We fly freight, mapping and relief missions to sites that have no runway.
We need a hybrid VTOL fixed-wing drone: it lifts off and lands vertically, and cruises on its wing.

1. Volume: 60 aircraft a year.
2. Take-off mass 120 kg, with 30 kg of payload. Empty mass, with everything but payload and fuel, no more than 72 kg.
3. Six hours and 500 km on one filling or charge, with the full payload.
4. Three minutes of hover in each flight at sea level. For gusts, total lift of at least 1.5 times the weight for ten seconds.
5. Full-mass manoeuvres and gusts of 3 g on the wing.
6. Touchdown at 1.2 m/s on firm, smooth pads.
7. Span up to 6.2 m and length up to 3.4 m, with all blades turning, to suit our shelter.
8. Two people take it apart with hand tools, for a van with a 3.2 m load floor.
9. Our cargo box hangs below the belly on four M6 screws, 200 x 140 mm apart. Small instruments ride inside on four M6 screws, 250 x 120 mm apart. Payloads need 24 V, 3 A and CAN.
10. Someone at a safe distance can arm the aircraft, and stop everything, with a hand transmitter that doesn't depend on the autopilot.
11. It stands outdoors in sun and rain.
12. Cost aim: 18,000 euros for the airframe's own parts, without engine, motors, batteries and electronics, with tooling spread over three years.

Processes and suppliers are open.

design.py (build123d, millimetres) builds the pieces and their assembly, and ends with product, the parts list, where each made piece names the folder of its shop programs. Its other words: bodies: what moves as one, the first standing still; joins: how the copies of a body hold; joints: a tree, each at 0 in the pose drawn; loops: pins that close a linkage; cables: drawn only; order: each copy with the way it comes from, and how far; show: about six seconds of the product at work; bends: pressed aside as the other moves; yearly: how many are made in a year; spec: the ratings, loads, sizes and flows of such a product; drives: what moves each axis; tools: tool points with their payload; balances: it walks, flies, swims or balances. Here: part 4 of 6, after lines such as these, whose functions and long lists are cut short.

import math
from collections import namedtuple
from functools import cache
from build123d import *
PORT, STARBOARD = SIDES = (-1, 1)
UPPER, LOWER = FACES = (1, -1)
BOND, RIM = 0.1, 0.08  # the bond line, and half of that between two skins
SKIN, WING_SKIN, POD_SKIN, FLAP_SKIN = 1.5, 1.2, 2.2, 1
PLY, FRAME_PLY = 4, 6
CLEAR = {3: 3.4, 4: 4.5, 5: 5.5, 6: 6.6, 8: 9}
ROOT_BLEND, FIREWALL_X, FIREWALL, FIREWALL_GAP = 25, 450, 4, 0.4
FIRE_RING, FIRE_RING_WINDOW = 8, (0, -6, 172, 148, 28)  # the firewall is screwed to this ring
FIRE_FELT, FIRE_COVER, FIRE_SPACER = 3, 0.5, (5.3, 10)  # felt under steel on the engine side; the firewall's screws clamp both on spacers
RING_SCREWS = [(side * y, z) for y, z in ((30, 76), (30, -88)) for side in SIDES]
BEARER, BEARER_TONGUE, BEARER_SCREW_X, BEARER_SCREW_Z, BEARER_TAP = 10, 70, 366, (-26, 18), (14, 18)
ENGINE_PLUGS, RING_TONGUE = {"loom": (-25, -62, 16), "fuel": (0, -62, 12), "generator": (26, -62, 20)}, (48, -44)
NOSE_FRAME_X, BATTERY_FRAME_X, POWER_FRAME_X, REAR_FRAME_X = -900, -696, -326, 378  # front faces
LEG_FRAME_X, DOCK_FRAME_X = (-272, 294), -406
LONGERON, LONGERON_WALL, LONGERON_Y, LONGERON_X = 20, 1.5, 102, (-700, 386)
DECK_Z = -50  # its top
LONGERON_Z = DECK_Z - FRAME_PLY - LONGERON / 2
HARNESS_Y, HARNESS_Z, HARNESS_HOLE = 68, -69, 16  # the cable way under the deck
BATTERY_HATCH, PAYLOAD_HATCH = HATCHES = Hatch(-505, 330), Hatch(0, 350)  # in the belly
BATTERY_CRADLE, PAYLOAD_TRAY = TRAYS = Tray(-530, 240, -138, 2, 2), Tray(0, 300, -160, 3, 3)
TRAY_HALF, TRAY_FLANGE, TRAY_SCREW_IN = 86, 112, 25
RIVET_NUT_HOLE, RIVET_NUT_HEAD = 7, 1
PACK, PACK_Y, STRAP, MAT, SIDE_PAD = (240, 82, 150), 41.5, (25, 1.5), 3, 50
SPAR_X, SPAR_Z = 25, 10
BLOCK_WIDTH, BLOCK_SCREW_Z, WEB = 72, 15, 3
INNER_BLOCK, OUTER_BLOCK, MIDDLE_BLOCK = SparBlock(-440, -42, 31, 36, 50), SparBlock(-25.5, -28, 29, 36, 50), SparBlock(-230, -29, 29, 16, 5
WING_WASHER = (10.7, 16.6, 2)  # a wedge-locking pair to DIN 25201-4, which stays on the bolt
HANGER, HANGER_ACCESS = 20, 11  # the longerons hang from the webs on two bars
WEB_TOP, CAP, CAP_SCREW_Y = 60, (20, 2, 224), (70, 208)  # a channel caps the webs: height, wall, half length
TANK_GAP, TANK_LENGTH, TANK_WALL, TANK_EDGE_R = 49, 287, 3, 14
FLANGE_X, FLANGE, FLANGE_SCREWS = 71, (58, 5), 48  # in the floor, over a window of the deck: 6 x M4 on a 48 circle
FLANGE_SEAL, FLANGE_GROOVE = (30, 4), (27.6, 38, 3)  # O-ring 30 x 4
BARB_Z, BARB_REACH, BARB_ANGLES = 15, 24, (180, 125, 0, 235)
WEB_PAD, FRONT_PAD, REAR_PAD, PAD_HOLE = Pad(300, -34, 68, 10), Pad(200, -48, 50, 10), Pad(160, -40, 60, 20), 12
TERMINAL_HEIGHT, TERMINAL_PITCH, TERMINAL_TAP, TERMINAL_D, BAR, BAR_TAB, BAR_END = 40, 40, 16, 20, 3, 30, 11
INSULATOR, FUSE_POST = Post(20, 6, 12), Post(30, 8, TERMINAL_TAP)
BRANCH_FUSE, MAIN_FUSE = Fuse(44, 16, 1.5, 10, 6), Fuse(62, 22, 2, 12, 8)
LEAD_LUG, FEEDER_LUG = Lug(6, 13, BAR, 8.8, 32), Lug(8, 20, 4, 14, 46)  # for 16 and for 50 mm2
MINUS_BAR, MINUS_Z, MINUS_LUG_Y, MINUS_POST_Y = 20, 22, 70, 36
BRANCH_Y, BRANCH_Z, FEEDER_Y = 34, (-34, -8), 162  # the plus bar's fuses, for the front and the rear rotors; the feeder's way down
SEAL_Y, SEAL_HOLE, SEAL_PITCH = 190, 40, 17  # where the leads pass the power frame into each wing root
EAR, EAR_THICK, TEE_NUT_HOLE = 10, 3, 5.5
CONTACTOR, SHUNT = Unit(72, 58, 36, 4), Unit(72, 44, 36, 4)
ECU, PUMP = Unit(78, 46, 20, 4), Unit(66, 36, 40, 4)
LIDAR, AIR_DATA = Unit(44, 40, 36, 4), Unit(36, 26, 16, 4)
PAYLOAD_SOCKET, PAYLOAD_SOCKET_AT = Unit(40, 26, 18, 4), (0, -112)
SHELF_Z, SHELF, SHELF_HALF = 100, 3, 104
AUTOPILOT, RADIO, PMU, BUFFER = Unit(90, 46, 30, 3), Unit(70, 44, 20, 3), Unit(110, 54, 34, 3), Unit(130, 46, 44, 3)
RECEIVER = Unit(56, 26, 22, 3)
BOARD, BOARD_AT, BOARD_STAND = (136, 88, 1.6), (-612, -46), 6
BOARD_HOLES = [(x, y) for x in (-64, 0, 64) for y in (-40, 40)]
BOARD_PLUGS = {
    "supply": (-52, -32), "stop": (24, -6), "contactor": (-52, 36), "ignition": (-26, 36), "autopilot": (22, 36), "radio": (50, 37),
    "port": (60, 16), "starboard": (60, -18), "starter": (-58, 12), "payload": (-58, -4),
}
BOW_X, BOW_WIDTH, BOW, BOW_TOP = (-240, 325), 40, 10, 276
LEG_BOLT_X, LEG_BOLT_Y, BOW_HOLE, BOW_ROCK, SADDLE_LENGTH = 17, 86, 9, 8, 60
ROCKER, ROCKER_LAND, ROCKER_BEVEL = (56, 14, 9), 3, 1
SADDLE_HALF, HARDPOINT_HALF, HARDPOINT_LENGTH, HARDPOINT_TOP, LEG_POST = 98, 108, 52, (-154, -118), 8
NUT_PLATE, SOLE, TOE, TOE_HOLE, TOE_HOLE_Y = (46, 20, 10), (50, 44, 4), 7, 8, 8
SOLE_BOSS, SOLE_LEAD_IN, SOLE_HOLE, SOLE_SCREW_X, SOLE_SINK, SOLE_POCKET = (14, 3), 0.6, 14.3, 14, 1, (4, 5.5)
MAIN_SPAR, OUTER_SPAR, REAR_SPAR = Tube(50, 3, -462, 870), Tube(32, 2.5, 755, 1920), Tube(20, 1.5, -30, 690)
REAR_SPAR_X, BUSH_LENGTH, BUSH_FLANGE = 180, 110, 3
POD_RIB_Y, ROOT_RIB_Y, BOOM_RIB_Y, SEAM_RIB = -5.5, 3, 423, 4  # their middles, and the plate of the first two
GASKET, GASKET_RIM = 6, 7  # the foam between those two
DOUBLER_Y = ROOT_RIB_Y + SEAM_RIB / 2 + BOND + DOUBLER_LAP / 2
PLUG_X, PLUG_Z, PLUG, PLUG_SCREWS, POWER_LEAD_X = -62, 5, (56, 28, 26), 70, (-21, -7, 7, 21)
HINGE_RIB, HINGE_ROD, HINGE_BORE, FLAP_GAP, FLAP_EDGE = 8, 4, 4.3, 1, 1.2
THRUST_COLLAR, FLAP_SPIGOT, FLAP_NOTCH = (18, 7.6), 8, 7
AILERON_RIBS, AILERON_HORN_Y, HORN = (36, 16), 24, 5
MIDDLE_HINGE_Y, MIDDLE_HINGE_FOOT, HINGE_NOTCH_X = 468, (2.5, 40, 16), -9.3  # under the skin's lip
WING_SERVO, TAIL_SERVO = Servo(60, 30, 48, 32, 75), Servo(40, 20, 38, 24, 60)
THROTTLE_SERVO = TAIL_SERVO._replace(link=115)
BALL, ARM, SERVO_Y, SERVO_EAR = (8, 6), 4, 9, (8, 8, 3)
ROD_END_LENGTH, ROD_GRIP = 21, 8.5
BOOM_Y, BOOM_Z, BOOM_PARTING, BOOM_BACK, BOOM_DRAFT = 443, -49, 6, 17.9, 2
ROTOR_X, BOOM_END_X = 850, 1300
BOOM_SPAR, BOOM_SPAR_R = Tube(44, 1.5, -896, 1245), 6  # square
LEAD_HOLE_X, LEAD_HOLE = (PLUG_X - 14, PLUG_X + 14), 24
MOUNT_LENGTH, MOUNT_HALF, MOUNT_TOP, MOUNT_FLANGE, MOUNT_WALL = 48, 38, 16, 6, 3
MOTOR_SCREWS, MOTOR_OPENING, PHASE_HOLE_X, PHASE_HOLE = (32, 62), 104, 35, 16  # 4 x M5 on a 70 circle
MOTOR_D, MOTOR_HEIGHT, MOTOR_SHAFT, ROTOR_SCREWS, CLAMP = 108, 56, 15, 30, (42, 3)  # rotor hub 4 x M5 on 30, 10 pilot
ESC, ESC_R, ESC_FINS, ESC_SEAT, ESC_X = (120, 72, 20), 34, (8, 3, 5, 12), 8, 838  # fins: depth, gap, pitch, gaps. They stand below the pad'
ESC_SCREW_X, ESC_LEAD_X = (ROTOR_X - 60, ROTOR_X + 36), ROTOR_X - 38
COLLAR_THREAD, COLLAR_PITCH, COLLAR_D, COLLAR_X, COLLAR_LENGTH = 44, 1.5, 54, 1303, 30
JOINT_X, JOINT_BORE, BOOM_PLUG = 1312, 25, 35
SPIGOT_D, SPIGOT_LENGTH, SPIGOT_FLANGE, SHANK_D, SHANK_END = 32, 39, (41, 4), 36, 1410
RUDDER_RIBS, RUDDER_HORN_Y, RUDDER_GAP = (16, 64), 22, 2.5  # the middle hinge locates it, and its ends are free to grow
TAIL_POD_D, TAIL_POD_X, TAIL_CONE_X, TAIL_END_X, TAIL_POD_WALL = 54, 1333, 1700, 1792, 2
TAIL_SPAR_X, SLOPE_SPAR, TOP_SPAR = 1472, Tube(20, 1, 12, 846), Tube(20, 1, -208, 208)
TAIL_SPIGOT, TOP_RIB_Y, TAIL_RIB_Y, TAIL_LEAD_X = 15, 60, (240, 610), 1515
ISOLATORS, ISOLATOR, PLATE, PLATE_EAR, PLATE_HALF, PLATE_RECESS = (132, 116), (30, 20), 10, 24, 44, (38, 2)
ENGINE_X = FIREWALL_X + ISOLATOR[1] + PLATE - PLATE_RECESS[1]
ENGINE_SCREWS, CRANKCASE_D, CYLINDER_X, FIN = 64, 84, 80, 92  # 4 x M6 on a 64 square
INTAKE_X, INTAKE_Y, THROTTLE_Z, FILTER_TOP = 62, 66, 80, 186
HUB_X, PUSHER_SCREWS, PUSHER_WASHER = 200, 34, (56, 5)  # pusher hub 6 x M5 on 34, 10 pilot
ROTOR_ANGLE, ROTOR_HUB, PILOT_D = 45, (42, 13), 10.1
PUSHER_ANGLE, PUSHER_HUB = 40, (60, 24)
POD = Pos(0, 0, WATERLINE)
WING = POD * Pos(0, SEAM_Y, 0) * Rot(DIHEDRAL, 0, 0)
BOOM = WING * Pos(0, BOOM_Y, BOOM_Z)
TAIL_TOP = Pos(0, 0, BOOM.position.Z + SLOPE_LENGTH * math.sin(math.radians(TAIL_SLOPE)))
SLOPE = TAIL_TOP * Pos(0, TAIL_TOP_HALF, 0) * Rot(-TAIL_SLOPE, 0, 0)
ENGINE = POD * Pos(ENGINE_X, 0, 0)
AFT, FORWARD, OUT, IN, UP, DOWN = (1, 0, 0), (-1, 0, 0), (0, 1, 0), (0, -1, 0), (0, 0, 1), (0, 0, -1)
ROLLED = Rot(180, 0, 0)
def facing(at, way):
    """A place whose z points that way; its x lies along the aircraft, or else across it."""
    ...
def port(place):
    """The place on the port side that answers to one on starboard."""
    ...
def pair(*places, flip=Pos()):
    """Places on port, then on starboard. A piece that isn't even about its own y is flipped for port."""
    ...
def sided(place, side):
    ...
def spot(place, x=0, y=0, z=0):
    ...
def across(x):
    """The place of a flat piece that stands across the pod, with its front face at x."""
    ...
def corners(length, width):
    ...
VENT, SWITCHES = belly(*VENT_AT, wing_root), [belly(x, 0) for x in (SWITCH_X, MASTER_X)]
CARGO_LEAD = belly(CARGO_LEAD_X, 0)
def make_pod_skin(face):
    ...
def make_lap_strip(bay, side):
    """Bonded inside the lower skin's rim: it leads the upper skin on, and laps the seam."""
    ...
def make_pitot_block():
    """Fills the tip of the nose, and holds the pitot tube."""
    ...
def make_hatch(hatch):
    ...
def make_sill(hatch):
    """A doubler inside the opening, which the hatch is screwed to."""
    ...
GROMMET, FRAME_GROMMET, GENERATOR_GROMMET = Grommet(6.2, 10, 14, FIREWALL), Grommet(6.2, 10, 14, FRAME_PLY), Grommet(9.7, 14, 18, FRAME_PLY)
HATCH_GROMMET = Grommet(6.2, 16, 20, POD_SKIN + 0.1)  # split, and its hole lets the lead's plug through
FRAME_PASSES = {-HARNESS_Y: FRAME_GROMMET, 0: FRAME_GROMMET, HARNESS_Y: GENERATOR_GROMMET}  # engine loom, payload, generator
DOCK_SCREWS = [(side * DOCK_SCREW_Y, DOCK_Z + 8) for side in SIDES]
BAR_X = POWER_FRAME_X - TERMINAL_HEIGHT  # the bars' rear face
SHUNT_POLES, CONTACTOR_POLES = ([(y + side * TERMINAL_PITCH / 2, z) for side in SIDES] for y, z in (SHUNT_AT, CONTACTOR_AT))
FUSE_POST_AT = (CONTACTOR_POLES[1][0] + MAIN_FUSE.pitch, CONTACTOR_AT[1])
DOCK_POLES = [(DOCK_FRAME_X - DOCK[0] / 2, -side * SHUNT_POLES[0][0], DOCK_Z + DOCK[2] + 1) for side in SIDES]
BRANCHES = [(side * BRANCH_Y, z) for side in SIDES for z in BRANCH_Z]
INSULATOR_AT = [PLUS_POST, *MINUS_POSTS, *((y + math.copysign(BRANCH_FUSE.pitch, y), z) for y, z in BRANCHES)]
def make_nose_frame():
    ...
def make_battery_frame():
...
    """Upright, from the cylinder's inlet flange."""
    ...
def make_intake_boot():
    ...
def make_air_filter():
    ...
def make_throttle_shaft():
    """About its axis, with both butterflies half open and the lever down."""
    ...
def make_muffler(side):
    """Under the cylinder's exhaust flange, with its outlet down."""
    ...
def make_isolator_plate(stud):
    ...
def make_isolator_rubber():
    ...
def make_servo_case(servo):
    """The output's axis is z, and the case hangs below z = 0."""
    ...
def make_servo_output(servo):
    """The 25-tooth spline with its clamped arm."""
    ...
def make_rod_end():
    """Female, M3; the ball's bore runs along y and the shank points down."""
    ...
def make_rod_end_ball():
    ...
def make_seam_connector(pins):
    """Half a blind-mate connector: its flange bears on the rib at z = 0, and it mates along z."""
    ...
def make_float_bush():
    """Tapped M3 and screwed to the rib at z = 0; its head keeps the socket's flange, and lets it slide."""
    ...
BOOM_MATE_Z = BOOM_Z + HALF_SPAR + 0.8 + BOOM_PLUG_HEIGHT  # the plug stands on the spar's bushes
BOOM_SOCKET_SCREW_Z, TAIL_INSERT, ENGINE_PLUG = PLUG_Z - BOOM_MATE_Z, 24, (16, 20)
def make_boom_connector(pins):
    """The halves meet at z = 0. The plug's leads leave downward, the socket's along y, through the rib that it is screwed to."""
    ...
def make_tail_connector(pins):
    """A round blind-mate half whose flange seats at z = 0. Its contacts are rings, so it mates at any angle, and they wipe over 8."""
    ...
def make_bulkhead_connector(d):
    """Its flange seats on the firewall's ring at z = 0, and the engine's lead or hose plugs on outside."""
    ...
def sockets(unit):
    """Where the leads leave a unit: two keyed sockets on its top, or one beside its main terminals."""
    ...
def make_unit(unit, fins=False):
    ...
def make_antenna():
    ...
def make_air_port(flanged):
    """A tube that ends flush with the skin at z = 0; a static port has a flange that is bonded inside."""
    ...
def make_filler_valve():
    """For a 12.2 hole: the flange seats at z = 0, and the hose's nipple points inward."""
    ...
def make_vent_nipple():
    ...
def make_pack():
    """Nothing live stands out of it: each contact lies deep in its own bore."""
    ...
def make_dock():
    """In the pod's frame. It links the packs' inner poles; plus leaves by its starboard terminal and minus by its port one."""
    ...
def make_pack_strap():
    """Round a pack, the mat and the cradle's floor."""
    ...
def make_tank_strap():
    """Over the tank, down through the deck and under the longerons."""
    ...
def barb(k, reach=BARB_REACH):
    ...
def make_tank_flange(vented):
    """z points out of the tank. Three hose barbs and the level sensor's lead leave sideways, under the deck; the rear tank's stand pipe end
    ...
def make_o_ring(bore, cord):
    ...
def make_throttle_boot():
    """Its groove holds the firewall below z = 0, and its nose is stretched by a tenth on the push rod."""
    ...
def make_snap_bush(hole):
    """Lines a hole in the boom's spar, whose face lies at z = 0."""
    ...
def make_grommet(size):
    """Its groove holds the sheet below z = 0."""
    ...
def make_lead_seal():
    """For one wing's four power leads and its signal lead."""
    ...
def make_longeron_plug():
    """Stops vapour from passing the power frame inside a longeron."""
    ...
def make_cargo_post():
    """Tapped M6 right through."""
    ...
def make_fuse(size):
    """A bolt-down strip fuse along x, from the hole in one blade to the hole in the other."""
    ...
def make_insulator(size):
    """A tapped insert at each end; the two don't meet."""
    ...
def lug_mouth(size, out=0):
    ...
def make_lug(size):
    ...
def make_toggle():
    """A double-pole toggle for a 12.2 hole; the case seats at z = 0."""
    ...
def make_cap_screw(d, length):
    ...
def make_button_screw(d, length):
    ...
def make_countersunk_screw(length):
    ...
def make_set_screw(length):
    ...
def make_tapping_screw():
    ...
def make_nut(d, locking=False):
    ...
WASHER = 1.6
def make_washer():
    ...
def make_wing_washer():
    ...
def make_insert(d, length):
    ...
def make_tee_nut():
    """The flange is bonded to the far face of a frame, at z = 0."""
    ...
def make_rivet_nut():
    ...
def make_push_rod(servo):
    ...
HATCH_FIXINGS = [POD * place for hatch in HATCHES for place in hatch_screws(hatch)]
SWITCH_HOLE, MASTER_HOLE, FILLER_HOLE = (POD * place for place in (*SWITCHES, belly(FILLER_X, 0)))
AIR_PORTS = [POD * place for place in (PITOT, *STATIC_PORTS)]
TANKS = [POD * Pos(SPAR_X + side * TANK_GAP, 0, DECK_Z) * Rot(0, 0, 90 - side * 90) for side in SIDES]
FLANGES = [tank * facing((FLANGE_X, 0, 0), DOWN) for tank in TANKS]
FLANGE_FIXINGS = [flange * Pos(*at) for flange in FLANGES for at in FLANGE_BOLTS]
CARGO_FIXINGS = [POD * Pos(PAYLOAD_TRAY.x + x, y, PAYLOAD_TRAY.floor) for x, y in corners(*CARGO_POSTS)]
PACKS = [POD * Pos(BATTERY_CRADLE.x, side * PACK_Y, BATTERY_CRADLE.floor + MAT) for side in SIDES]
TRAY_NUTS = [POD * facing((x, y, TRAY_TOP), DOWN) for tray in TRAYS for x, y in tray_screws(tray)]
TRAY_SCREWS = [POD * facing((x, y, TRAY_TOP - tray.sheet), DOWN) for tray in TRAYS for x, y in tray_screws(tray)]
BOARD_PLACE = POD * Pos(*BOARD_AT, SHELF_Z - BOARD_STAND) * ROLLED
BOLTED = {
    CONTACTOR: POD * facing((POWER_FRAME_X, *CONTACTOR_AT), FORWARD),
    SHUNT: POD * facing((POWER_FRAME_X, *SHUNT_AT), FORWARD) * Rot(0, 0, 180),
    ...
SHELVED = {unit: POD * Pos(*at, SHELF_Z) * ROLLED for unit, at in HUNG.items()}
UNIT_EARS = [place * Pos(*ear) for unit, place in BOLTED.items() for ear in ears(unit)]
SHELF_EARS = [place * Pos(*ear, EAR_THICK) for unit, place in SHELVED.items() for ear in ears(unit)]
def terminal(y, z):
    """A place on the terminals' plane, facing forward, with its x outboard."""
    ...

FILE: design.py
# Bars, blades and lugs stack forward from these places. Each branch lug lies on an insulator of its own, under its fuse's outer blade.
INSULATORS, FUSE_FEEDS = [terminal(*at) for at in INSULATOR_AT], [terminal(*at) for at in BRANCHES]
BAR_POSTS, FUSE_ENDS = INSULATORS[:3], INSULATORS[3:]
MINUS_ENDS = [terminal(side * MINUS_LUG_Y, MINUS_Z) for side in SIDES]
MINUS_LUGS = [end * face for face in (Pos(0, 0, BAR), ROLLED) for end in MINUS_ENDS]
MAIN_POST, MAIN_FUSE_PLACE = terminal(*FUSE_POST_AT), terminal(*CONTACTOR_POLES[1])
DOCK_MINUS, DOCK_PLUS = POD * Pos(DOCK_POLES[0]), POD * Pos(DOCK_POLES[1]) * Rot(0, 0, 90)
FEEDER_LUGS = [MAIN_POST * Pos(0, 0, MAIN_FUSE.blade), DOCK_PLUS]
# The M8 screws: plus bar, minus bar, main fuse, its lug; then the dock's lug and the strap's two ends.
TERMINAL_SCREWS = [
    *(terminal(*pole) * Pos(0, 0, BAR) for pole in (CONTACTOR_POLES[0], SHUNT_POLES[1])), MAIN_FUSE_PLACE * Pos(0, 0, MAIN_FUSE.blade),
    *(lug * Pos(0, 0, FEEDER_LUG.palm) for lug in FEEDER_LUGS), *(place * Pos(0, 0, BAR) for place in (DOCK_MINUS, terminal(*SHUNT_POLES[0]))),
]
WALL_PASSES = {y: POD * facing((POWER_FRAME_X, y, HARNESS_Z), FORWARD) for y in FRAME_PASSES}
RING_PLUGS = {name: POD * facing((FIREWALL_X - FIREWALL, y, z), AFT) for name, (y, z, _) in ENGINE_PLUGS.items()}
CAP_FIXINGS = [POD * facing((SPAR_X + side * (BLOCK_WIDTH / 2 + WEB), *at), (side, 0, 0)) for side in SIDES for at in CAP_SCREWS]

WING_FIXINGS = pair(SPAR_BLOCKS[0] * facing((0, 0, INNER_BLOCK.low), DOWN))
LEGS = [Pos(x, 0, 0) * Rot(0, 0, 90 - side * 90) for x in BOW_X for side in SIDES]
SOLE_FIXINGS = [leg * facing((x, SOLE_Y + y, 0), DOWN) for leg in LEGS for x, y in SOLE_SCREWS]
ROCKERS = [leg * Pos(0, LEG_BOLT_Y, BOW_TOP - BOW) for leg in LEGS]
LEG_FIXINGS = [rocker * facing((side * LEG_BOLT_X, 0, -ROCKER[2]), DOWN) for rocker in ROCKERS for side in SIDES]
BRACKET_FIXINGS = [POD * facing((FIREWALL_X - FIREWALL, *at), AFT) for at in BRACKET_SCREWS]
ISOLATOR_PLACES = [POD * facing((FIREWALL_X, y, z), AFT) for y, z in corners(*ISOLATORS)]
CYLINDERS = pair(ENGINE * facing((CYLINDER_X, CYLINDER_FOOT, 0), OUT))
INTAKES = pair(ENGINE * Pos(INTAKE_X, INTAKE_Y, PORT_Z))
CRANK = ENGINE * facing((0, 0, 0), AFT) * Rot(0, 0, 90 + PUSHER_ANGLE)
PUSHER_BACK = CRANK * Pos(0, 0, HUB_X + PUSHER_HUB[1])

SEAM_SOCKET = WING * facing((PLUG_X, POD_RIB_Y - SEAM_RIB / 2, PLUG_Z), OUT)
SEAM_PLUG = WING * facing((PLUG_X, ROOT_RIB_Y + SEAM_RIB / 2, PLUG_Z), IN)
SOCKET_FIXINGS = pair(*(SEAM_SOCKET * Pos(side * PLUG_SCREWS / 2, 0) for side in SIDES))
BOOM_MATE = WING * Pos(PLUG_X, BOOM_Y, BOOM_MATE_Z)
ANTENNA_TRAY = WING * ANTENNA_BAY.place
ANTENNA = ANTENNA_TRAY * Pos(0, ANTENNA_Y, -ANTENNA_ROOM.width / 2)
FLAP = WING * AILERON_HINGE * Rot(0, AILERON.droop, 0)
RUDDERS = pair(SLOPE * RUDDER_HINGE, flip=ROLLED)
RUDDER_QUARTERS = [Pos(), Pos(0, RUDDER.length - sum(RUDDER_SKIN)), Pos(0, sum(RUDDER_SKIN)) * ROLLED, Pos(0, RUDDER.length) * ROLLED]
TAIL_SOCKET = BOOM * facing((JOINT_X - SOCKET_DEPTH, 0, 0), AFT)
TAIL_PLUG = BOOM * facing((JOINT_X - SPIGOT_LENGTH, 0, 0), FORWARD)

# Port front, port rear, starboard front, starboard rear. Diagonal rotors must turn the same way, or it could not yaw:
MOTORS = pair(*(BOOM * Pos(side * ROTOR_X, 0, MOUNT_TOP) for side in SIDES))
BELLS = pair(*(BOOM * Pos(side * ROTOR_X, 0, MOUNT_TOP) * Rot(0, 0, ROTOR_ANGLE) for side in SIDES))
CONTROLLERS = pair(*(BOOM * Pos(side * ESC_X, 0, -HALF_SPAR - MOUNT_WALL) * Rot(0, 0, 90 - side * 90) for side in SIDES))
CONTROLLER_NUTS = pair(*(BOOM * facing((x, 0, -HALF_SPAR), DOWN) for x in ESC_SCREWS))
HUBS = [bell * Pos(0, 0, MOTOR_HEIGHT) for bell in BELLS]

# Servo, rod and horn. side: which way the place is mirrored; swing: degrees each way.
Linkage = namedtuple("Linkage", "name side place servo swing")
HAND = {PORT: "Port", STARBOARD: "Starboard"}
AILERON_LINKS = [Linkage(f"{HAND[side].lower()} aileron", side, WING * AILERON_LINK, WING_SERVO, 20) for side in SIDES]
RUDDER_LINKS = [Linkage(f"{HAND[side].lower()} ruddervator", side, SLOPE * RUDDER_LINK, TAIL_SERVO, 25) for side in SIDES]
THROTTLE = Linkage("throttle", STARBOARD, THROTTLE_LINK, THROTTLE_SERVO, 37)
FLAP_LINKS = AILERON_LINKS + RUDDER_LINKS
LINKS = [*FLAP_LINKS, THROTTLE]
BAYS = list(zip(FLAP_LINKS, (WING_BAY, WING_BAY, TAIL_BAY, TAIL_BAY)))


def on(link, place=Pos()):
    return sided(link.place * place, link.side)


def servo_place(link, turn=0):
    return on(link, facing((-link.servo.link, SERVO_Y, 0), IN) * Rot(0, 0, turn))


def ball_places(link, place=Pos()):
    """At the servo's arm and at the horn."""
    return [on(link, Pos(x, 0, -link.servo.arm) * place) for x in (-link.servo.link, 0)]


def rod_end_places(link, along=0):
    return [on(link, Pos(x, 0, -link.servo.arm) * Rot(0, turn, 0) * Pos(0, 0, -along)) for x, turn in ((-link.servo.link, -90), (0, 90))]


def collar_places(hinge, flap, gap):
    """Midway between the fixed face and the floor of the flap's notch."""
    start = (FLAP_NOTCH - gap - THRUST_COLLAR[1]) / 2
    return pair(*(hinge * facing((0, y, 0), OUT) for y in (start, flap.length - start - THRUST_COLLAR[1])))


def put(piece, places, shift=Pos()):
    return [place * shift * piece for place in places]


def lift(z):
    return Pos(0, 0, z)


if __name__ == "__main__":
    ball_side = facing((0, -BALL[1] / 2, 0), IN)
    assembly = Compound(children=[
        # Pod
        POD * make_pod_skin(UPPER),  # Pod upper skin-1
        POD * make_pod_skin(LOWER),  # Pod lower skin-1
        POD * make_lap_strip("nose", PORT),  # Port nose lap strip-1
        POD * make_lap_strip("nose", STARBOARD),  # Starboard nose lap strip-1
        POD * make_lap_strip("cheek", PORT),  # Port cheek lap strip-1
        POD * make_lap_strip("cheek", STARBOARD),  # Starboard cheek lap strip-1
        POD * make_lap_strip("flank", PORT),  # Port flank lap strip-1
        POD * make_lap_strip("flank", STARBOARD),  # Starboard flank lap strip-1
        POD * make_lap_strip("root", PORT),  # Port root lap strip-1
        POD * make_lap_strip("root", STARBOARD),  # Starboard root lap strip-1
        POD * make_hatch(BATTERY_HATCH),  # Battery hatch-1
        POD * make_hatch(PAYLOAD_HATCH),  # Payload hatch-1
        POD * make_sill(BATTERY_HATCH),  # Battery sill-1
        POD * make_sill(PAYLOAD_HATCH),  # Payload sill-1
        *put(make_insert(4, 4), HATCH_FIXINGS, lift(-POD_SKIN - 0.3)),  # Hatch insert
        *put(make_button_screw(4, 8), HATCH_FIXINGS),  # Hatch screw
        across(NOSE_FRAME_X) * make_nose_frame(),  # Nose frame-1
        across(BATTERY_FRAME_X) * make_battery_frame(),  # Battery frame-1
        across(DOCK_FRAME_X) * make_dock_frame(),  # Dock frame-1
        across(POWER_FRAME_X) * make_power_frame(),  # Power frame-1
        *put(make_lead_seal(), pair(POD * facing((POWER_FRAME_X, SEAL_Y, 0), FORWARD))),  # Lead seal
        *put(make_grommet(FRAME_GROMMET), [WALL_PASSES[-HARNESS_Y], WALL_PASSES[0]]),  # Frame grommet
        WALL_PASSES[HARNESS_Y] * make_grommet(GENERATOR_GROMMET),  # Generator grommet-1
        *put(make_longeron_plug(), pair(POD * Pos(POWER_FRAME_X + FRAME_PLY / 2, LONGERON_Y, LONGERON_Z))),  # Longeron plug
        across(LEG_FRAME_X[0]) * make_leg_frame(0),  # Front leg frame-1
        across(LEG_FRAME_X[1]) * make_leg_frame(1),  # Rear leg frame-1
        across(REAR_FRAME_X) * make_rear_frame(),  # Rear frame-1
        across(FIRE_RING_X) * make_firewall_ring(),  # Firewall ring-1
        across(FIREWALL_X - FIREWALL) * make_firewall(),  # Firewall-1
        across(FIREWALL_X) * make_fire_shield(FIREWALL_X, FIRE_FELT, FIRE_SPACER[1] + 0.5),  # Firewall felt-1
        *put(make_fire_spacer(), [POD * facing((FIREWALL_X, *at), AFT) for at in RING_SCREWS + BEARER_SCREWS]),  # Firewall spacer
        across(FIREWALL_X + FIRE_FELT) * make_fire_shield(FIREWALL_X + FIRE_FELT, FIRE_COVER, CLEAR[5]),  # Firewall cover-1
        *put(make_cap_screw(5, 16), [POD * facing((FIREWALL_X, *at), AFT) for at in RING_SCREWS], lift(FIRE_FELT + FIRE_COVER)),  # Firewall screw
        *put(make_cap_screw(5, 25), [POD * facing((FIREWALL_X, *at), AFT) for at in BEARER_SCREWS], lift(FIRE_FELT + FIRE_COVER)),  # Bearer bolt
        *put(make_engine_bearer(), pair(POD * Pos(0, BEARER_Y, 0))),  # Engine bearer
        *put(make_cap_screw(5, 12), pair(POD * facing((BEARER_SCREW_X, LONGERON_Y - LONGERON / 2, LONGERON_Z), IN))),  # Bearer screw
        RING_PLUGS["loom"] * make_bulkhead_connector(ENGINE_PLUGS["loom"][2]),  # Loom connector-1
        RING_PLUGS["fuel"] * make_bulkhead_connector(ENGINE_PLUGS["fuel"][2]),  # Fuel coupling-1
        RING_PLUGS["generator"] * make_bulkhead_connector(ENGINE_PLUGS["generator"][2]),  # Generator connector-1
        RING_PLUGS["loom"] * lift(-FIRE_RING) * ROLLED * make_nut(ENGINE_PLUGS["loom"][2]),  # Loom connector nut-1
        RING_PLUGS["fuel"] * lift(-FIRE_RING) * ROLLED * make_nut(ENGINE_PLUGS["fuel"][2]),  # Fuel coupling nut-1
        RING_PLUGS["generator"] * lift(-FIRE_RING) * ROLLED * make_nut(ENGINE_PLUGS["generator"][2]),  # Generator connector nut-1
        POD * facing((FIREWALL_X, *THROTTLE_LEAD_AT), AFT) * make_grommet(GROMMET),  # Grommet-1
        POD * facing((FIREWALL_X, *BOOT_AT), AFT) * make_throttle_boot(),  # Throttle boot-1
        *put(make_longeron(), pair(POD * Pos(0, LONGERON_Y, LONGERON_Z))),  # Longeron
        POD * lift(DECK_Z) * make_deck(),  # Deck-1
        *put(make_spar_web(), [across(SPAR_X - BLOCK_WIDTH / 2 - WEB), across(SPAR_X + BLOCK_WIDTH / 2)]),  # Spar web

        POD * Pos(SPAR_X, 0, WEB_TOP - CAP[0]) * Rot(0, 0, 90) * make_spar_cap(),  # Spar cap-1
        *put(make_cap_screw(5, 12), CAP_FIXINGS),  # Spar cap screw
        *put(make_nut(5, True), CAP_FIXINGS, lift(-WEB - CAP[1]) * ROLLED),  # Spar cap nut
        *put(make_spar_block(INNER_BLOCK), pair(SPAR_BLOCKS[0])),  # Inner spar block
        *put(make_spar_block(OUTER_BLOCK), pair(SPAR_BLOCKS[1], flip=Rot(0, 0, 180))),  # Outer spar block
        *put(make_spar_block(MIDDLE_BLOCK), pair(SPAR_BLOCKS[2])),  # Middle spar block
        *put(make_hanger(), HANGERS),  # Hanger
        *put(make_cap_screw(6, 16), HANGERS, lift(-HANGER / 2 - FRAME_PLY - LONGERON_WALL) * ROLLED),  # Hanger bolt
        *put(make_cap_screw(5, 10), [facing((SPAR_X + side * (BLOCK_WIDTH / 2 + WEB), p.Y, p.Z), (side, 0, 0)) for side in SIDES for p in WEB_SCREWS]),  # Web screw
        *put(make_wing_bolt(), WING_FIXINGS, lift(WING_WASHER[2])),  # Wing bolt
        *put(make_wing_washer(), WING_FIXINGS),  # Wing bolt lock washer
        *put(make_pod_rib(), pair(WING * Pos(0, POD_RIB_Y, 0))),  # Pod rib
        *put(make_button_screw(5, 12), pair(*(WING * facing((x, POD_RIB_Y + SEAM_RIB / 2, z), OUT) for x, z, _ in RIB_SCREWS))),  # Pod rib screw
        *put(make_pin_socket(), pair(WING * facing((REAR_SPAR_X, POD_RIB_Y + SEAM_RIB / 2, SPAR_Z), OUT))),  # Pin socket
        *put(make_seam_connector(False), pair(SEAM_SOCKET)),  # Seam socket
        *put(make_float_bush(), SOCKET_FIXINGS),  # Float bush
        *put(make_button_screw(3, 10), SOCKET_FIXINGS, lift(SEAM_RIB)),  # Socket screw
        *put(make_rivet_nut(), TRAY_NUTS, lift(-RIVET_NUT_HEAD)),  # Rivet nut
        *put(make_cap_screw(5, 16), TRAY_SCREWS),  # Tray screw
        POD * Pos(BATTERY_CRADLE.x, 0, 0) * make_tray(BATTERY_CRADLE),  # Battery cradle-1
        POD * Pos(PAYLOAD_TRAY.x, 0, 0) * make_tray(PAYLOAD_TRAY),  # Payload tray-1
        *put(make_cargo_post(), CARGO_FIXINGS, lift(-PAYLOAD_TRAY.sheet) * ROLLED),  # Cargo post
        *put(make_button_screw(6, 16), CARGO_FIXINGS),  # Cargo post screw
        BOLTED[PAYLOAD_SOCKET] * make_unit(PAYLOAD_SOCKET),  # Payload socket-1
        POD * CARGO_LEAD * lift(0.03) * make_grommet(HATCH_GROMMET),  # Hatch grommet-1
        # Fuel
        *put(make_tank(), TANKS),  # Tank
        FLANGES[0] * make_tank_flange(False),  # Front tank flange-1
        FLANGES[1] * make_tank_flange(True),  # Rear tank flange-1
        *put(make_o_ring(*FLANGE_SEAL), FLANGES, lift(FLANGE_GROOVE[2] / 2)),  # Tank O-ring
        *put(make_insert(4, 6), FLANGE_FIXINGS),  # Tank insert
        *put(make_button_screw(4, 12), FLANGE_FIXINGS, lift(FLANGE[1])),  # Tank flange screw
        *put(make_tank_pad(WEB_PAD), [across(SPAR_X - TANK_GAP), across(SPAR_X + TANK_GAP - WEB_PAD.thick)]),  # Web pad
        across(POWER_FRAME_X + FRAME_PLY) * make_tank_pad(FRONT_PAD),  # Front tank pad-1
        across(REAR_FRAME_X - REAR_PAD.thick) * make_tank_pad(REAR_PAD),  # Rear tank pad-1
        *put(make_tank_strap(), TANKS),  # Tank strap
        FILLER_HOLE * lift(0.02) * make_filler_valve(),  # Filler valve-1
        FILLER_HOLE * lift(-POD_SKIN - 0.03) * ROLLED * make_nut(12),  # Filler nut-1
        POD * VENT * lift(0.02) * make_vent_nipple(),  # Vent nipple-1
        POD * VENT * lift(-POD_SKIN - 0.04) * ROLLED * make_nut(6),  # Vent nut-1
        BOLTED[PUMP] * make_unit(PUMP),  # Fuel pump-1
        BOLTED[ECU] * make_unit(ECU, fins=True),  # Engine control unit-1
        # Lift supply
        POD * Pos(BATTERY_CRADLE.x, 0, BATTERY_CRADLE.floor) * make_battery_mat(),  # Battery mat-1
        *put(make_battery_pad(), pair(POD * facing((BATTERY_CRADLE.x, TRAY_HALF, BATTERY_CRADLE.floor + MAT + SIDE_PAD / 2 + 1), IN))),  # Battery pad
        *put(make_pack(), PACKS),  # Lift battery
        *put(make_pack_strap(), PACKS),  # Battery strap
        POD * make_dock(),  # Battery dock-1
        *put(make_cap_screw(4, 12), [POD * facing((DOCK_FRAME_X + FRAME_PLY, *at), AFT) for at in DOCK_SCREWS]),  # Dock screw
        BOLTED[CONTACTOR] * make_unit(CONTACTOR),  # Contactor-1
        BOLTED[SHUNT] * make_unit(SHUNT),  # Current sensor-1
        *put(make_insulator(INSULATOR), INSULATORS, lift(-TERMINAL_HEIGHT)),  # Insulator
        *put(make_button_screw(6, 16), INSULATORS, lift(-TERMINAL_HEIGHT - FRAME_PLY) * ROLLED),  # Insulator screw
        MAIN_POST * lift(-TERMINAL_HEIGHT) * make_insulator(FUSE_POST),  # Fuse post-1
        MAIN_POST * lift(-TERMINAL_HEIGHT - FRAME_PLY) * ROLLED * make_button_screw(8, 16),  # Fuse post screw-1
        MAIN_FUSE_PLACE * make_fuse(MAIN_FUSE),  # Main fuse-1
        across(BAR_X - BAR) * make_plus_bar(),  # Plus bar-1
        across(BAR_X - BAR) * make_minus_bar(),  # Minus bar-1
        DOCK_MINUS * make_minus_strap(),  # Minus strap-1
        *put(make_lug(FEEDER_LUG), FEEDER_LUGS),  # Feeder lug
        *put(make_cap_screw(8, 16), TERMINAL_SCREWS),  # Terminal screw
        *put(make_fuse(BRANCH_FUSE), FUSE_FEEDS, lift(BAR)),  # Branch fuse
        *put(make_lug(LEAD_LUG), FUSE_ENDS + MINUS_LUGS),  # Cable lug
        *put(make_cap_screw(6, 12), BAR_POSTS + [end * lift(BRANCH_FUSE.blade) for end in FUSE_ENDS], lift(BAR)),  # Bar screw
        *put(make_cap_screw(6, 16), FUSE_FEEDS, lift(BAR + BRANCH_FUSE.blade)),  # Fuse screw
        *put(make_cap_screw(6, 20), MINUS_LUGS[:2], lift(LEAD_LUG.palm)),  # Lug screw
        *put(make_nut(6, True), [feed * ROLLED for feed in FUSE_FEEDS] + [lug * lift(LEAD_LUG.palm) for lug in MINUS_LUGS[2:]]),  # Lug nut
        SWITCH_HOLE * lift(-POD_SKIN - 0.1) * make_toggle(),  # Stop switch-1
        MASTER_HOLE * lift(-POD_SKIN - 0.1) * make_toggle(),  # Master switch-1
        *put(make_nut(12), [SWITCH_HOLE, MASTER_HOLE], lift(0.02)),  # Switch nut
        # Avionics
        BOLTED[LIDAR] * make_unit(LIDAR),  # Height sensor-1
        BOLTED[AIR_DATA] * make_unit(AIR_DATA),  # Air data sensor-1
        POD * make_pitot_block(),  # Pitot block-1
        AIR_PORTS[0] * make_air_port(False),  # Pitot tube-1
        *put(make_air_port(True), AIR_PORTS[1:]),  # Static port
        *put(make_cap_screw(4, 10), UNIT_EARS, lift(EAR_THICK)),  # Unit screw
        *put(make_tee_nut(), UNIT_EARS, lift(-FRAME_PLY) * ROLLED),  # Tee nut
        POD * lift(SHELF_Z) * make_shelf(),  # Avionics shelf-1
        SHELVED[AUTOPILOT] * make_unit(AUTOPILOT),  # Autopilot-1
        SHELVED[RADIO] * make_unit(RADIO, fins=True),  # Radio-1
        SHELVED[PMU] * make_unit(PMU, fins=True),  # Generator regulator-1
        SHELVED[BUFFER] * make_unit(BUFFER),  # Buffer battery-1
        SHELVED[RECEIVER] * make_unit(RECEIVER),  # Stop receiver-1
        BOARD_PLACE * make_power_board(),  # Power board-1
        *put(make_tapping_screw(), SHELF_EARS + [BOARD_PLACE * Pos(x, y, BOARD[2]) for x, y in BOARD_HOLES]),  # Shelf screw
        # Landing gear
        *put(make_bow(), LEGS[1::2]),  # Leg bow
        *put(make_foot(), LEGS),  # Foot
        *put(make_sole(), LEGS, Pos(0, SOLE_Y, 0)),  # Sole
        *put(make_insert(3, 4), SOLE_FIXINGS, lift(-SOLE[2])),  # Sole insert
        *put(make_countersunk_screw(8), SOLE_FIXINGS, lift(-SOLE_SINK)),  # Sole screw
        POD * make_saddle(0),  # Front saddle-1
        POD * make_saddle(1),  # Rear saddle-1
        POD * make_leg_hardpoint(0),  # Front leg hardpoint-1
        POD * make_leg_hardpoint(1),  # Rear leg hardpoint-1
        *put(make_rocker(), ROCKERS),  # Leg rocker
        *put(make_cap_screw(6, 60), LEG_FIXINGS[:4]),  # Front leg bolt
        *put(make_cap_screw(6, 100), LEG_FIXINGS[4:]),  # Rear leg bolt
        *put(make_nut_plate(), [POD * Pos(x, side * LEG_BOLT_Y, top) for x, top in zip(BOW_X, HARDPOINT_TOP) for side in SIDES]),  # Leg nut plate
        # Engine
        *put(make_isolator_plate(True), ISOLATOR_PLACES),  # Isolator stud plate
        *put(make_isolator_rubber(), ISOLATOR_PLACES),  # Isolator rubber
        *put(make_isolator_plate(False), ISOLATOR_PLACES),  # Isolator nut plate
        *put(make_nut(8, True), ISOLATOR_PLACES, lift(-FIREWALL) * ROLLED),  # Isolator nut
        *put(make_washer(), ISOLATOR_PLACES, lift(ENGINE_X - FIREWALL_X)),  # Isolator washer
        *put(make_cap_screw(8, 16), ISOLATOR_PLACES, lift(ENGINE_X - FIREWALL_X + WASHER)),  # Isolator screw
        ENGINE * facing((0, 0, 0), FORWARD) * make_engine_plate(),  # Engine plate-1
        *put(make_cap_screw(6, 20), [ENGINE * facing((-PLATE, y, z), FORWARD) for y, z in corners(ENGINE_SCREWS, ENGINE_SCREWS)]),  # Engine screw
        ENGINE * make_crankcase(),  # Crankcase-1
        CRANK * make_crankshaft(),  # Crankshaft-1
        *put(make_cylinder(), CYLINDERS),  # Cylinder
        *put(make_cylinder_head(), CYLINDERS, lift(CYLINDER_LENGTH)),  # Cylinder head
        *put(make_throttle_body(), INTAKES),  # Throttle body
        *put(make_intake_boot(), INTAKES),  # Intake boot
        *put(make_air_filter(), INTAKES),  # Air filter
        ENGINE * Pos(INTAKE_X, 0, THROTTLE_Z) * make_throttle_shaft(),  # Throttle shaft-1
        INTAKES[0] * lift(-2 * PORT_Z) * make_muffler(PORT),  # Port muffler-1
        INTAKES[1] * lift(-2 * PORT_Z) * make_muffler(STARBOARD),  # Starboard muffler-1
        THROTTLE_LINK * make_throttle_bracket(),  # Throttle bracket-1
        *put(make_insert(4, 6), BRACKET_FIXINGS),  # Bracket insert
        *put(make_cap_screw(4, 10), BRACKET_FIXINGS, lift(FIREWALL)),  # Bracket screw
        PUSHER_BACK * ROLLED * make_pusher(),  # Pusher propeller-1
        PUSHER_BACK * make_clamp_plate(PUSHER_WASHER, PUSHER_BOLTS),  # Pusher plate-1
        *put(make_cap_screw(5, 40), [PUSHER_BACK * Pos(x, y, PUSHER_WASHER[1]) for x, y in PUSHER_BOLTS]),  # Pusher screw
        # Outer wings
        port(WING) * make_wing_skin(UPPER, PORT),  # Port wing upper skin-1
        port(WING) * make_wing_skin(LOWER, PORT),  # Port wing lower skin-1
        WING * make_wing_skin(UPPER, STARBOARD),  # Starboard wing upper skin-1
        WING * make_wing_skin(LOWER, STARBOARD),  # Starboard wing lower skin-1
        *put(make_main_spar(), pair(WING * Pos(SPAR_X, 0, SPAR_Z), flip=Rot(0, 0, 180))),  # Main spar
        *put(make_tube(OUTER_SPAR), pair(WING * Pos(SPAR_X, 0, SPAR_Z), flip=ROLLED)),  # Outer spar
        *put(make_tube(REAR_SPAR), pair(WING * Pos(REAR_SPAR_X, 0, SPAR_Z), flip=ROLLED)),  # Rear spar
        *put(make_spar_bush(), pair(WING * facing((SPAR_X, MAIN_SPAR.end, SPAR_Z), OUT))),  # Spar bush
        *put(make_root_rib(), pair(WING * Pos(0, ROOT_RIB_Y, 0))),  # Root rib
        *put(make_root_doubler(), pair(WING * Pos(SPAR_X, DOUBLER_Y, SPAR_Z))),  # Root doubler
        *put(make_seam_gasket(), pair(WING * Pos(0, ROOT_RIB_Y - SEAM_RIB / 2, 0), flip=Pos(0, GASKET, 0))),  # Seam gasket
        *put(make_seam_connector(True), pair(SEAM_PLUG)),  # Seam plug
        *put(make_button_screw(3, 10), pair(*(SEAM_PLUG * Pos(side * PLUG_SCREWS / 2, 0, SEAM_RIB) for side in SIDES))),  # Plug screw
        *put(make_boom_rib(), pair(WING * Pos(0, BOOM_RIB_Y, 0))),  # Wing rib B
        *put(make_boom_connector(False), pair(BOOM_MATE)),  # Boom socket
        *put(make_button_screw(3, 10), pair(*(WING * facing((x, BOOM_RIB_Y - PLY / 2, z), IN) for x, z, _ in BOOM_SOCKET_HOLES))),  # Boom socket screw
        port(WING) * make_core("inner", PORT),  # Port inner core-1
        port(WING) * make_core("middle", PORT),  # Port middle core-1
        port(WING) * make_core("outer", PORT),  # Port outer core-1
        port(WING) * make_core("tip", PORT),  # Port tip core-1
        WING * make_core("inner", STARBOARD),  # Starboard inner core-1
        WING * make_core("middle", STARBOARD),  # Starboard middle core-1
        WING * make_core("outer", STARBOARD),  # Starboard outer core-1
        WING * make_core("tip", STARBOARD),  # Starboard tip core-1
        *put(make_wing_hardpoint(0), pair(WING * Pos(0, BOOM_Y, 0))),  # Front wing hardpoint
        *put(make_wing_hardpoint(1), pair(WING * Pos(0, BOOM_Y, 0))),  # Rear wing hardpoint
        *put(make_hinge_rib(0), pair(WING * AILERON_HINGE * Pos(0, HINGE_RIB_Y[0]))),  # Inner hinge rib
        *put(make_hinge_rib(1), pair(WING * AILERON_HINGE * Pos(0, HINGE_RIB_Y[1]))),  # Outer hinge rib
        *put(make_aileron_web(), pair(WING * AILERON_HINGE * facing((COVE[0] - PLY / 2, 0, 0), AFT), flip=ROLLED)),  # Aileron web
        *put(make_middle_hinge(), pair(WING * AILERON_HINGE * Pos(0, MIDDLE_HINGE_Y))),  # Aileron middle hinge
        on(AILERON_LINKS[0]) * make_servo_frame(WING_BAY, PORT),  # Port aileron servo frame-1
        on(AILERON_LINKS[0]) * make_servo_tray(WING_BAY, PORT),  # Port aileron servo tray-1
        on(AILERON_LINKS[1]) * make_servo_frame(WING_BAY, STARBOARD),  # Starboard aileron servo frame-1
        on(AILERON_LINKS[1]) * make_servo_tray(WING_BAY, STARBOARD),  # Starboard aileron servo tray-1
        port(ANTENNA_TRAY) * make_servo_frame(ANTENNA_BAY, PORT),  # Port antenna frame-1
        port(ANTENNA_TRAY) * make_servo_tray(ANTENNA_BAY, PORT),  # Port antenna tray-1
        ANTENNA_TRAY * make_servo_frame(ANTENNA_BAY, STARBOARD),  # Starboard antenna frame-1
        ANTENNA_TRAY * make_servo_tray(ANTENNA_BAY, STARBOARD),  # Starboard antenna tray-1
        *put(make_insert(3, 4), pair(*(ANTENNA_TRAY * facing((p.X, p.Y, -ANTENNA_ROOM.width / 2), DOWN) for p in bay_screws(ANTENNA_BAY)))),  # Antenna tray insert
        *put(make_countersunk_screw(12), pair(*(ANTENNA_TRAY * facing(p, DOWN) for p in bay_screws(ANTENNA_BAY)))),  # Antenna tray screw
        *put(make_antenna(), pair(ANTENNA, flip=Rot(0, 0, 180))),  # Satellite antenna

        *put(make_countersunk_screw(12), pair(*(ANTENNA_TRAY * facing(p, DOWN) for p in ANTENNA_SCREWS))),  # Antenna screw
        # Ailerons. Skin A lies above on starboard and below on port.
        *put(make_flap_skin(AILERON, UPPER, AILERON_SKIN), pair(FLAP, flip=ROLLED)),  # Aileron skin A
        *put(make_flap_skin(AILERON, LOWER, AILERON_SKIN), pair(FLAP, flip=ROLLED)),  # Aileron skin B
        port(FLAP) * make_aileron_horn_rib(PORT),  # Port aileron horn rib-1
        port(FLAP) * make_aileron_tip_rib(PORT),  # Port aileron tip rib-1
        FLAP * make_aileron_horn_rib(STARBOARD),  # Starboard aileron horn rib-1
        FLAP * make_aileron_tip_rib(STARBOARD),  # Starboard aileron tip rib-1
        *put(make_aileron_middle_rib(), pair(FLAP, flip=ROLLED)),  # Aileron middle rib
        *put(make_tube(AILERON_SPAR), pair(FLAP, flip=ROLLED)),  # Aileron spar
        *put(make_tube(AILERON_ROD), pair(FLAP, flip=ROLLED)),  # Aileron hinge rod
        *put(make_thrust_collar(), collar_places(FLAP, AILERON, FLAP_GAP) + collar_places(SLOPE * RUDDER_HINGE, RUDDER, RUDDER_GAP)),  # Thrust collar
        # Booms
        *put(make_boom_skin(UPPER), pair(BOOM), lift(BOOM_PARTING)),  # Boom upper skin
        *put(make_boom_skin(LOWER), pair(BOOM), lift(BOOM_PARTING)),  # Boom lower skin
        *put(make_boom_spar(), pair(BOOM)),  # Boom spar
        port(WING) * make_pylon(PORT),  # Port pylon-1
        WING * make_pylon(STARBOARD),  # Starboard pylon-1
        *put(make_sleeve(SLEEVE_LENGTH), pair(*(BOOM * Pos(x, y, HALF_SPAR - SLEEVE_LENGTH) for x, y in BOOM_BOLTS))),  # Boom sleeve
        *put(make_sleeve(SPACER_LENGTH[0]), pair(*(BOOM * Pos(x, y, HALF_SPAR) for x, y in BOOM_BOLTS[:2]))),  # Front boom spacer
        *put(make_sleeve(SPACER_LENGTH[1]), pair(*(BOOM * Pos(x, y, HALF_SPAR) for x, y in BOOM_BOLTS[2:]))),  # Rear boom spacer
        *put(make_cap_screw(6, 65), pair(*(BOOM * facing((x, y, -HALF_SPAR), DOWN) for x, y in BOOM_BOLTS[:2]))),  # Front boom bolt
        *put(make_cap_screw(6, 80), pair(*(BOOM * facing((x, y, -HALF_SPAR), DOWN) for x, y in BOOM_BOLTS[2:]))),  # Rear boom bolt
        *put(make_snap_bush(LEAD_HOLE), pair(*(BOOM * Pos(x, 0, HALF_SPAR) for x in LEAD_HOLE_X), *(BOOM * facing((side * ESC_LEAD_X, 0, -HALF_SPAR), DOWN) for side in SIDES))),  # Lead bush
        *put(make_boom_connector(True), pair(BOOM_MATE)),  # Boom plug
        *put(make_snap_bush(PHASE_HOLE), pair(*(BOOM * Pos(side * (ROTOR_X - PHASE_HOLE_X), 0, HALF_SPAR) for side in SIDES))),  # Phase bush
        *put(make_speed_controller(), CONTROLLERS),  # Speed controller
        *put(make_rivet_nut(), CONTROLLER_NUTS),  # Controller nut
        *put(make_cap_screw(5, 25), CONTROLLER_NUTS, lift(MOUNT_WALL + ESC_SEAT)),  # Controller screw
        *put(make_motor_mount(), MOTORS, lift(-MOUNT_TOP)),  # Motor mount
        *put(make_boom_end(), pair(BOOM * facing((BOOM_SPAR.end, 0, 0), AFT))),  # Boom end
        *put(make_tail_connector(False), pair(TAIL_SOCKET)),  # Tail socket
        # Lift motors and rotors
        *put(make_motor_base(), MOTORS),  # Motor base
        *put(make_motor_stator(), MOTORS),  # Motor stator
        *put(make_motor_bearing(), [motor * lift(z) for motor in MOTORS for z in MOTOR_BEARING_Z]),  # Motor bearing
        *put(make_motor_bell(), BELLS),  # Motor bell
        *put(make_motor_magnet_ring(), BELLS),  # Motor magnet ring
        *put(make_cap_screw(5, 14), [motor * facing((x, y, -MOUNT_FLANGE), DOWN) for motor in MOTORS for x, y in corners(*MOTOR_SCREWS)]),  # Motor screw
        *put(make_rotor(1), HUBS[::3]),  # Anticlockwise rotor
        *put(make_rotor(-1), HUBS[1:3]),  # Clockwise rotor
        *put(make_clamp_plate(CLAMP, ROTOR_BOLTS), HUBS, lift(ROTOR_HUB[1])),  # Rotor plate
        *put(make_cap_screw(5, 25), [hub * Pos(x, y, ROTOR_HUB[1] + CLAMP[1]) for hub in HUBS for x, y in ROTOR_BOLTS]),  # Rotor screw
        # Tail
        *put(make_tail_spigot(), pair(BOOM * facing((JOINT_X, 0, 0), AFT))),  # Tail spigot
        *put(make_tail_connector(True), pair(TAIL_PLUG)),  # Tail plug
        *put(make_collar(), pair(BOOM * facing((COLLAR_X, 0, 0), AFT), flip=Rot(0, 0, 180))),  # Collar
        *put(make_set_screw(8), pair(BOOM * facing((COLLAR_X + COLLAR_SCREW_Z, 0, (BOND - SHANK_D) / 2 - 8), DOWN))),  # Collar set screw
        port(SLOPE) * make_tail_pod(PORT),  # Port tail pod-1
        SLOPE * make_tail_pod(STARBOARD),  # Starboard tail pod-1
        *put(make_tail_cone(), pair(BOOM * facing((TAIL_CONE_X, 0, 0), AFT))),  # Tail cone
        port(SLOPE) * make_elbow(PORT),  # Port tail elbow-1
        SLOPE * make_elbow(STARBOARD),  # Starboard tail elbow-1
        *put(make_top_skin(), [TAIL_TOP, TAIL_TOP * ROLLED]),  # Tail top skin
        TAIL_TOP * Pos(TAIL_SPAR_X, 0, 0) * make_tube(TOP_SPAR),  # Tail top spar-1
        *put(make_top_rib(), pair(TAIL_TOP * Pos(0, TOP_RIB_Y, 0))),  # Tail top rib
        *put(make_slope_skin(UPPER), pair(SLOPE, flip=Pos(0, -sum(SLOPE_SKIN), 0))),  # Slope upper skin
        port(SLOPE) * make_slope_skin(LOWER, PORT),  # Port slope lower skin-1
        SLOPE * make_slope_skin(LOWER, STARBOARD),  # Starboard slope lower skin-1
        *put(make_tube(SLOPE_SPAR), pair(SLOPE * Pos(TAIL_SPAR_X, 0, 0), flip=ROLLED)),  # Slope spar
        *put(make_slope_rib(), pair(*(SLOPE * Pos(0, y, 0) for y in TAIL_RIB_Y))),  # Slope rib
        *put(make_tail_hinge_rib(), pair(SLOPE * Pos(0, RUDDER_MIDDLE, 0))),  # Tail hinge rib
        *put(make_tail_web(), pair(*(SLOPE * facing((RUDDER_COVE - PLY / 2, RUDDER_MIDDLE + side * (HINGE_RIB / 2 + BOND + TAIL_WEB_LENGTH / 2), 0), AFT) for side in SIDES))),  # Tail web
        on(RUDDER_LINKS[0]) * make_servo_frame(TAIL_BAY, PORT),  # Port ruddervator servo frame-1
        on(RUDDER_LINKS[0]) * make_servo_tray(TAIL_BAY, PORT),  # Port ruddervator servo tray-1
        on(RUDDER_LINKS[1]) * make_servo_frame(TAIL_BAY, STARBOARD),  # Starboard ruddervator servo frame-1
        on(RUDDER_LINKS[1]) * make_servo_tray(TAIL_BAY, STARBOARD),  # Starboard ruddervator servo tray-1
        *put(make_flap_skin(RUDDER, UPPER, RUDDER_SKIN), [hinge * quarter for hinge in RUDDERS for quarter in RUDDER_QUARTERS]),  # Ruddervator skin
        *put(make_rudder_end_rib(), [hinge * end for hinge in RUDDERS for end in RUDDER_QUARTERS[::3]]),  # Ruddervator end rib
        port(SLOPE * RUDDER_HINGE) * make_rudder_horn_rib(PORT),  # Port ruddervator horn rib-1
        SLOPE * RUDDER_HINGE * make_rudder_horn_rib(STARBOARD),  # Starboard ruddervator horn rib-1
        *put(make_tube(RUDDER_ROD), RUDDERS),  # Ruddervator hinge rod
        # Servos and linkages: ailerons, ruddervators, throttle
        *put(make_servo_case(WING_SERVO), [servo_place(link) for link in LINKS[:2]]),  # Large servo case
        *put(make_servo_output(WING_SERVO), [servo_place(link, -90) for link in LINKS[:2]]),  # Large servo output
        *put(make_servo_case(TAIL_SERVO), [servo_place(link) for link in LINKS[2:]]),  # Small servo case
        *put(make_servo_output(TAIL_SERVO), [servo_place(link, -90) for link in LINKS[2:]]),  # Small servo output
        *put(make_tapping_screw(), [on(link, facing(ear, IN)) for link in LINKS for ear in ear_screws(link.servo)]),  # Servo screw
        *put(make_insert(3, 4), [on(link, facing((p.X, p.Y, -bay.servo.width / 2), DOWN)) for link, bay in BAYS for p in bay_screws(bay)]),  # Servo tray insert
        *put(make_countersunk_screw(12), [on(link, facing(p, DOWN)) for link, bay in BAYS for p in bay_screws(bay)]),  # Servo tray screw
        *put(make_rod_end(), [place for link in LINKS for place in rod_end_places(link)]),  # Rod end
        *put(make_rod_end_ball(), [place for link in LINKS for place in ball_places(link)]),  # Rod end ball
        *put(make_nut(3), [place * ROLLED for link in LINKS for place in rod_end_places(link, ROD_END_LENGTH)]),  # Jam nut
        *put(make_push_rod(WING_SERVO), [rod_end_places(link, ROD_END_LENGTH - ROD_GRIP)[0] for link in AILERON_LINKS]),  # Aileron push rod
        *put(make_push_rod(TAIL_SERVO), [rod_end_places(link, ROD_END_LENGTH - ROD_GRIP)[0] for link in RUDDER_LINKS]),  # Ruddervator push rod
        rod_end_places(THROTTLE, ROD_END_LENGTH - ROD_GRIP)[0] * make_push_rod(THROTTLE_SERVO),  # Throttle push rod-1
        *put(make_cap_screw(3, 10), [ball_places(link, ball_side)[0] for link in FLAP_LINKS] + ball_places(THROTTLE, ball_side)),  # Arm screw
        *put(make_cap_screw(3, 16), [ball_places(link, ball_side)[1] for link in FLAP_LINKS]),  # Horn screw
        *put(make_nut(3, True), [ball_places(link, facing((0, BALL[1] / 2 + HORN, 0), OUT))[1] for link in FLAP_LINKS]),  # Horn nut
    ])


# ---------------------------------------------------------------- cables and hoses
#
# Lift rail, 89 V: two 12-cell 30 Ah packs; in the hover, a minute at a time, 340 A at 120 kg, and 900 A for ten seconds. They
#   plug into the dock, which puts them in series, as their cradle is screwed up; with the cradle out the rail is dead, and they are charged
#   on the bench. Plus runs by a 50 mm2 feeder on M8 lugs through the 600 A fuse and the contactor to the lower bar, minus by a 30 x 3 strap
#   through the current sensor to the upper bar. From its own 150 A fuse, a pair of 16 mm2 leads, 85 to 120 A and 225 A at the controller's limit, runs
#   through the seam's and the boom's connector to each 200 A speed controller, and three 12 mm2 phases from there to its motor.
#   All of them plug into the controller's back. Every barrel wears a heat-shrink sleeve, which is not drawn
# Avionics rail, 24 V 40 A: the engine's starter-generator through the regulator, backed by the buffer battery behind the master switch.
#   The rail feeds the power board (20 A fuse). The regulator takes its orders to crank and to charge by the starter lead (enable and CAN),
#   reads the packs' cells and thermistors at the dock, and recharges them by a lead whose 15 A in-line fuse is not drawn
# 5 V rail, 3 A: two converters on the power board, for autopilot, radio, satellite antennas, height sensor and air data sensor.
# Servo rails, 24 V: port and starboard, 3.7 A with both servos stalled, on a 5 A fuse each; the throttle's, 1.2 A, on a 2 A fuse. The wing
#   lead carries power and signal for both servos, the two speed controllers' signals, and 5 V and CAN for the antenna with its compass.
# Engine rail, 24 V on a 3 A fuse: control unit, ignition, injectors and fuel pump. Its loom carries CAN and the throttle servo's cores too.
# Payload rail, 24 V on a 3 A fuse, with CAN: to the socket before the payload's tray. A cargo box's lead, from there through the hatch's
#   grommet, is not drawn.
# Stop: the stop receiver's relay and the switch under the nose lie in series; either cuts the contactor's coil (1 A fuse), the starter's
#   enable, all servo rails and the engine rail. The switch lies between the front rotors, so it is a service lock, worked only while the relay
#   is open: the aircraft is armed and stopped from a distance, by the receiver's own hand transmitter, whatever the autopilot does.
#   The loss of the autopilot's enable lines drops the contactor and the ignition too.
# Fuel: filler and pump both reach the front tank's floor. Its stand pipe is linked to the rear tank's floor, and the rear tank's is vented,
#   so the rear one empties first. They take 16 kg, under an air space; the vent's float valve has a relief. The rear tank's third nipple
#   is capped. Behind the firewall the hose wears a fire sleeve.
# Air data: the pitot tube feeds one side of the sensor, and the two static ports its other side and its barometer.
# Grey leads are sheathed, with all the cores of their plugs, plus and minus too; each is drawn as one strand

CABLE_BEND, LANE_Z = 3.4, 44  # diameters; the height of the leads between packs and shelf
RED, BLACK, GREY, HOSE = "red rubber", "black rubber", "grey plastic", "#d8c040 rubber"


def listed(vector):
    return [round(v, 4) for v in vector]


def cable(d, finish, *points):
    """A lead from corner to corner, with the corners rounded."""
    legs = [(b - a).normalized() for a, b in zip(points, points[1:])]
    through = [(points[0], legs[0])]
    for corner, before, after in zip(points[1:], legs, legs[1:]):
        reach = CABLE_BEND * d * math.tan(math.radians(before.get_angle(after)) / 2)
        through += [(corner - before * reach, before), (corner + after * reach, after)]
    return {"d": d, "finish": finish, "through": [["frame", listed(p), listed(way)] for p, way in [*through, (points[-1], legs[-1])]]}


def via(place, *points):
    return [spot(place, *point) for point in points]


def leaving(unit, k, out, place=None):
    """A unit's socket, and a corner straight out from it."""
    socket = sockets(unit)[k]
    return via(place or (BOLTED | SHELVED)[unit], socket, socket + Vector(0, 0, out))


def entering(*where):
    return leaving(*where)[::-1]


def from_board(name, z):
    """A plug on the power board, and a corner at z below it."""
    plug = spot(BOARD_PLACE, *BOARD_PLUGS[name], BOARD[2])
    return [plug, spot(POD, plug.X, plug.Y, z)]


def lug_end(place, out=0, size=LEAD_LUG):
    return spot(place, *lug_mouth(size, out))


def nipple(tank, k, *out):
    return via(FLANGES[tank], *(barb(k, BARB_REACH + more) for more in (0, *out)))


def to_ring(name):
    """From before the rear frame to the inner end of a connector in the firewall's ring."""
    return [spot(POD, REAR_FRAME_X, ENGINE_PLUGS[name][0], HARNESS_Z), *via(RING_PLUGS[name], *((0, 0, -ENGINE_PLUG[0] - z) for z in (22, 0)))]


def from_ring(name, out):
    return via(RING_PLUGS[name], *((0, 0, ENGINE_PLUG[1] + z) for z in (0, out)))


def lift_supply():
    ends = [lug_end(lug, 0, FEEDER_LUG) for lug in FEEDER_LUGS]
    return [cable(13, RED, ends[1], *(Vector(end.X, FEEDER_Y, end.Z) for end in ends[::-1]), ends[0])]
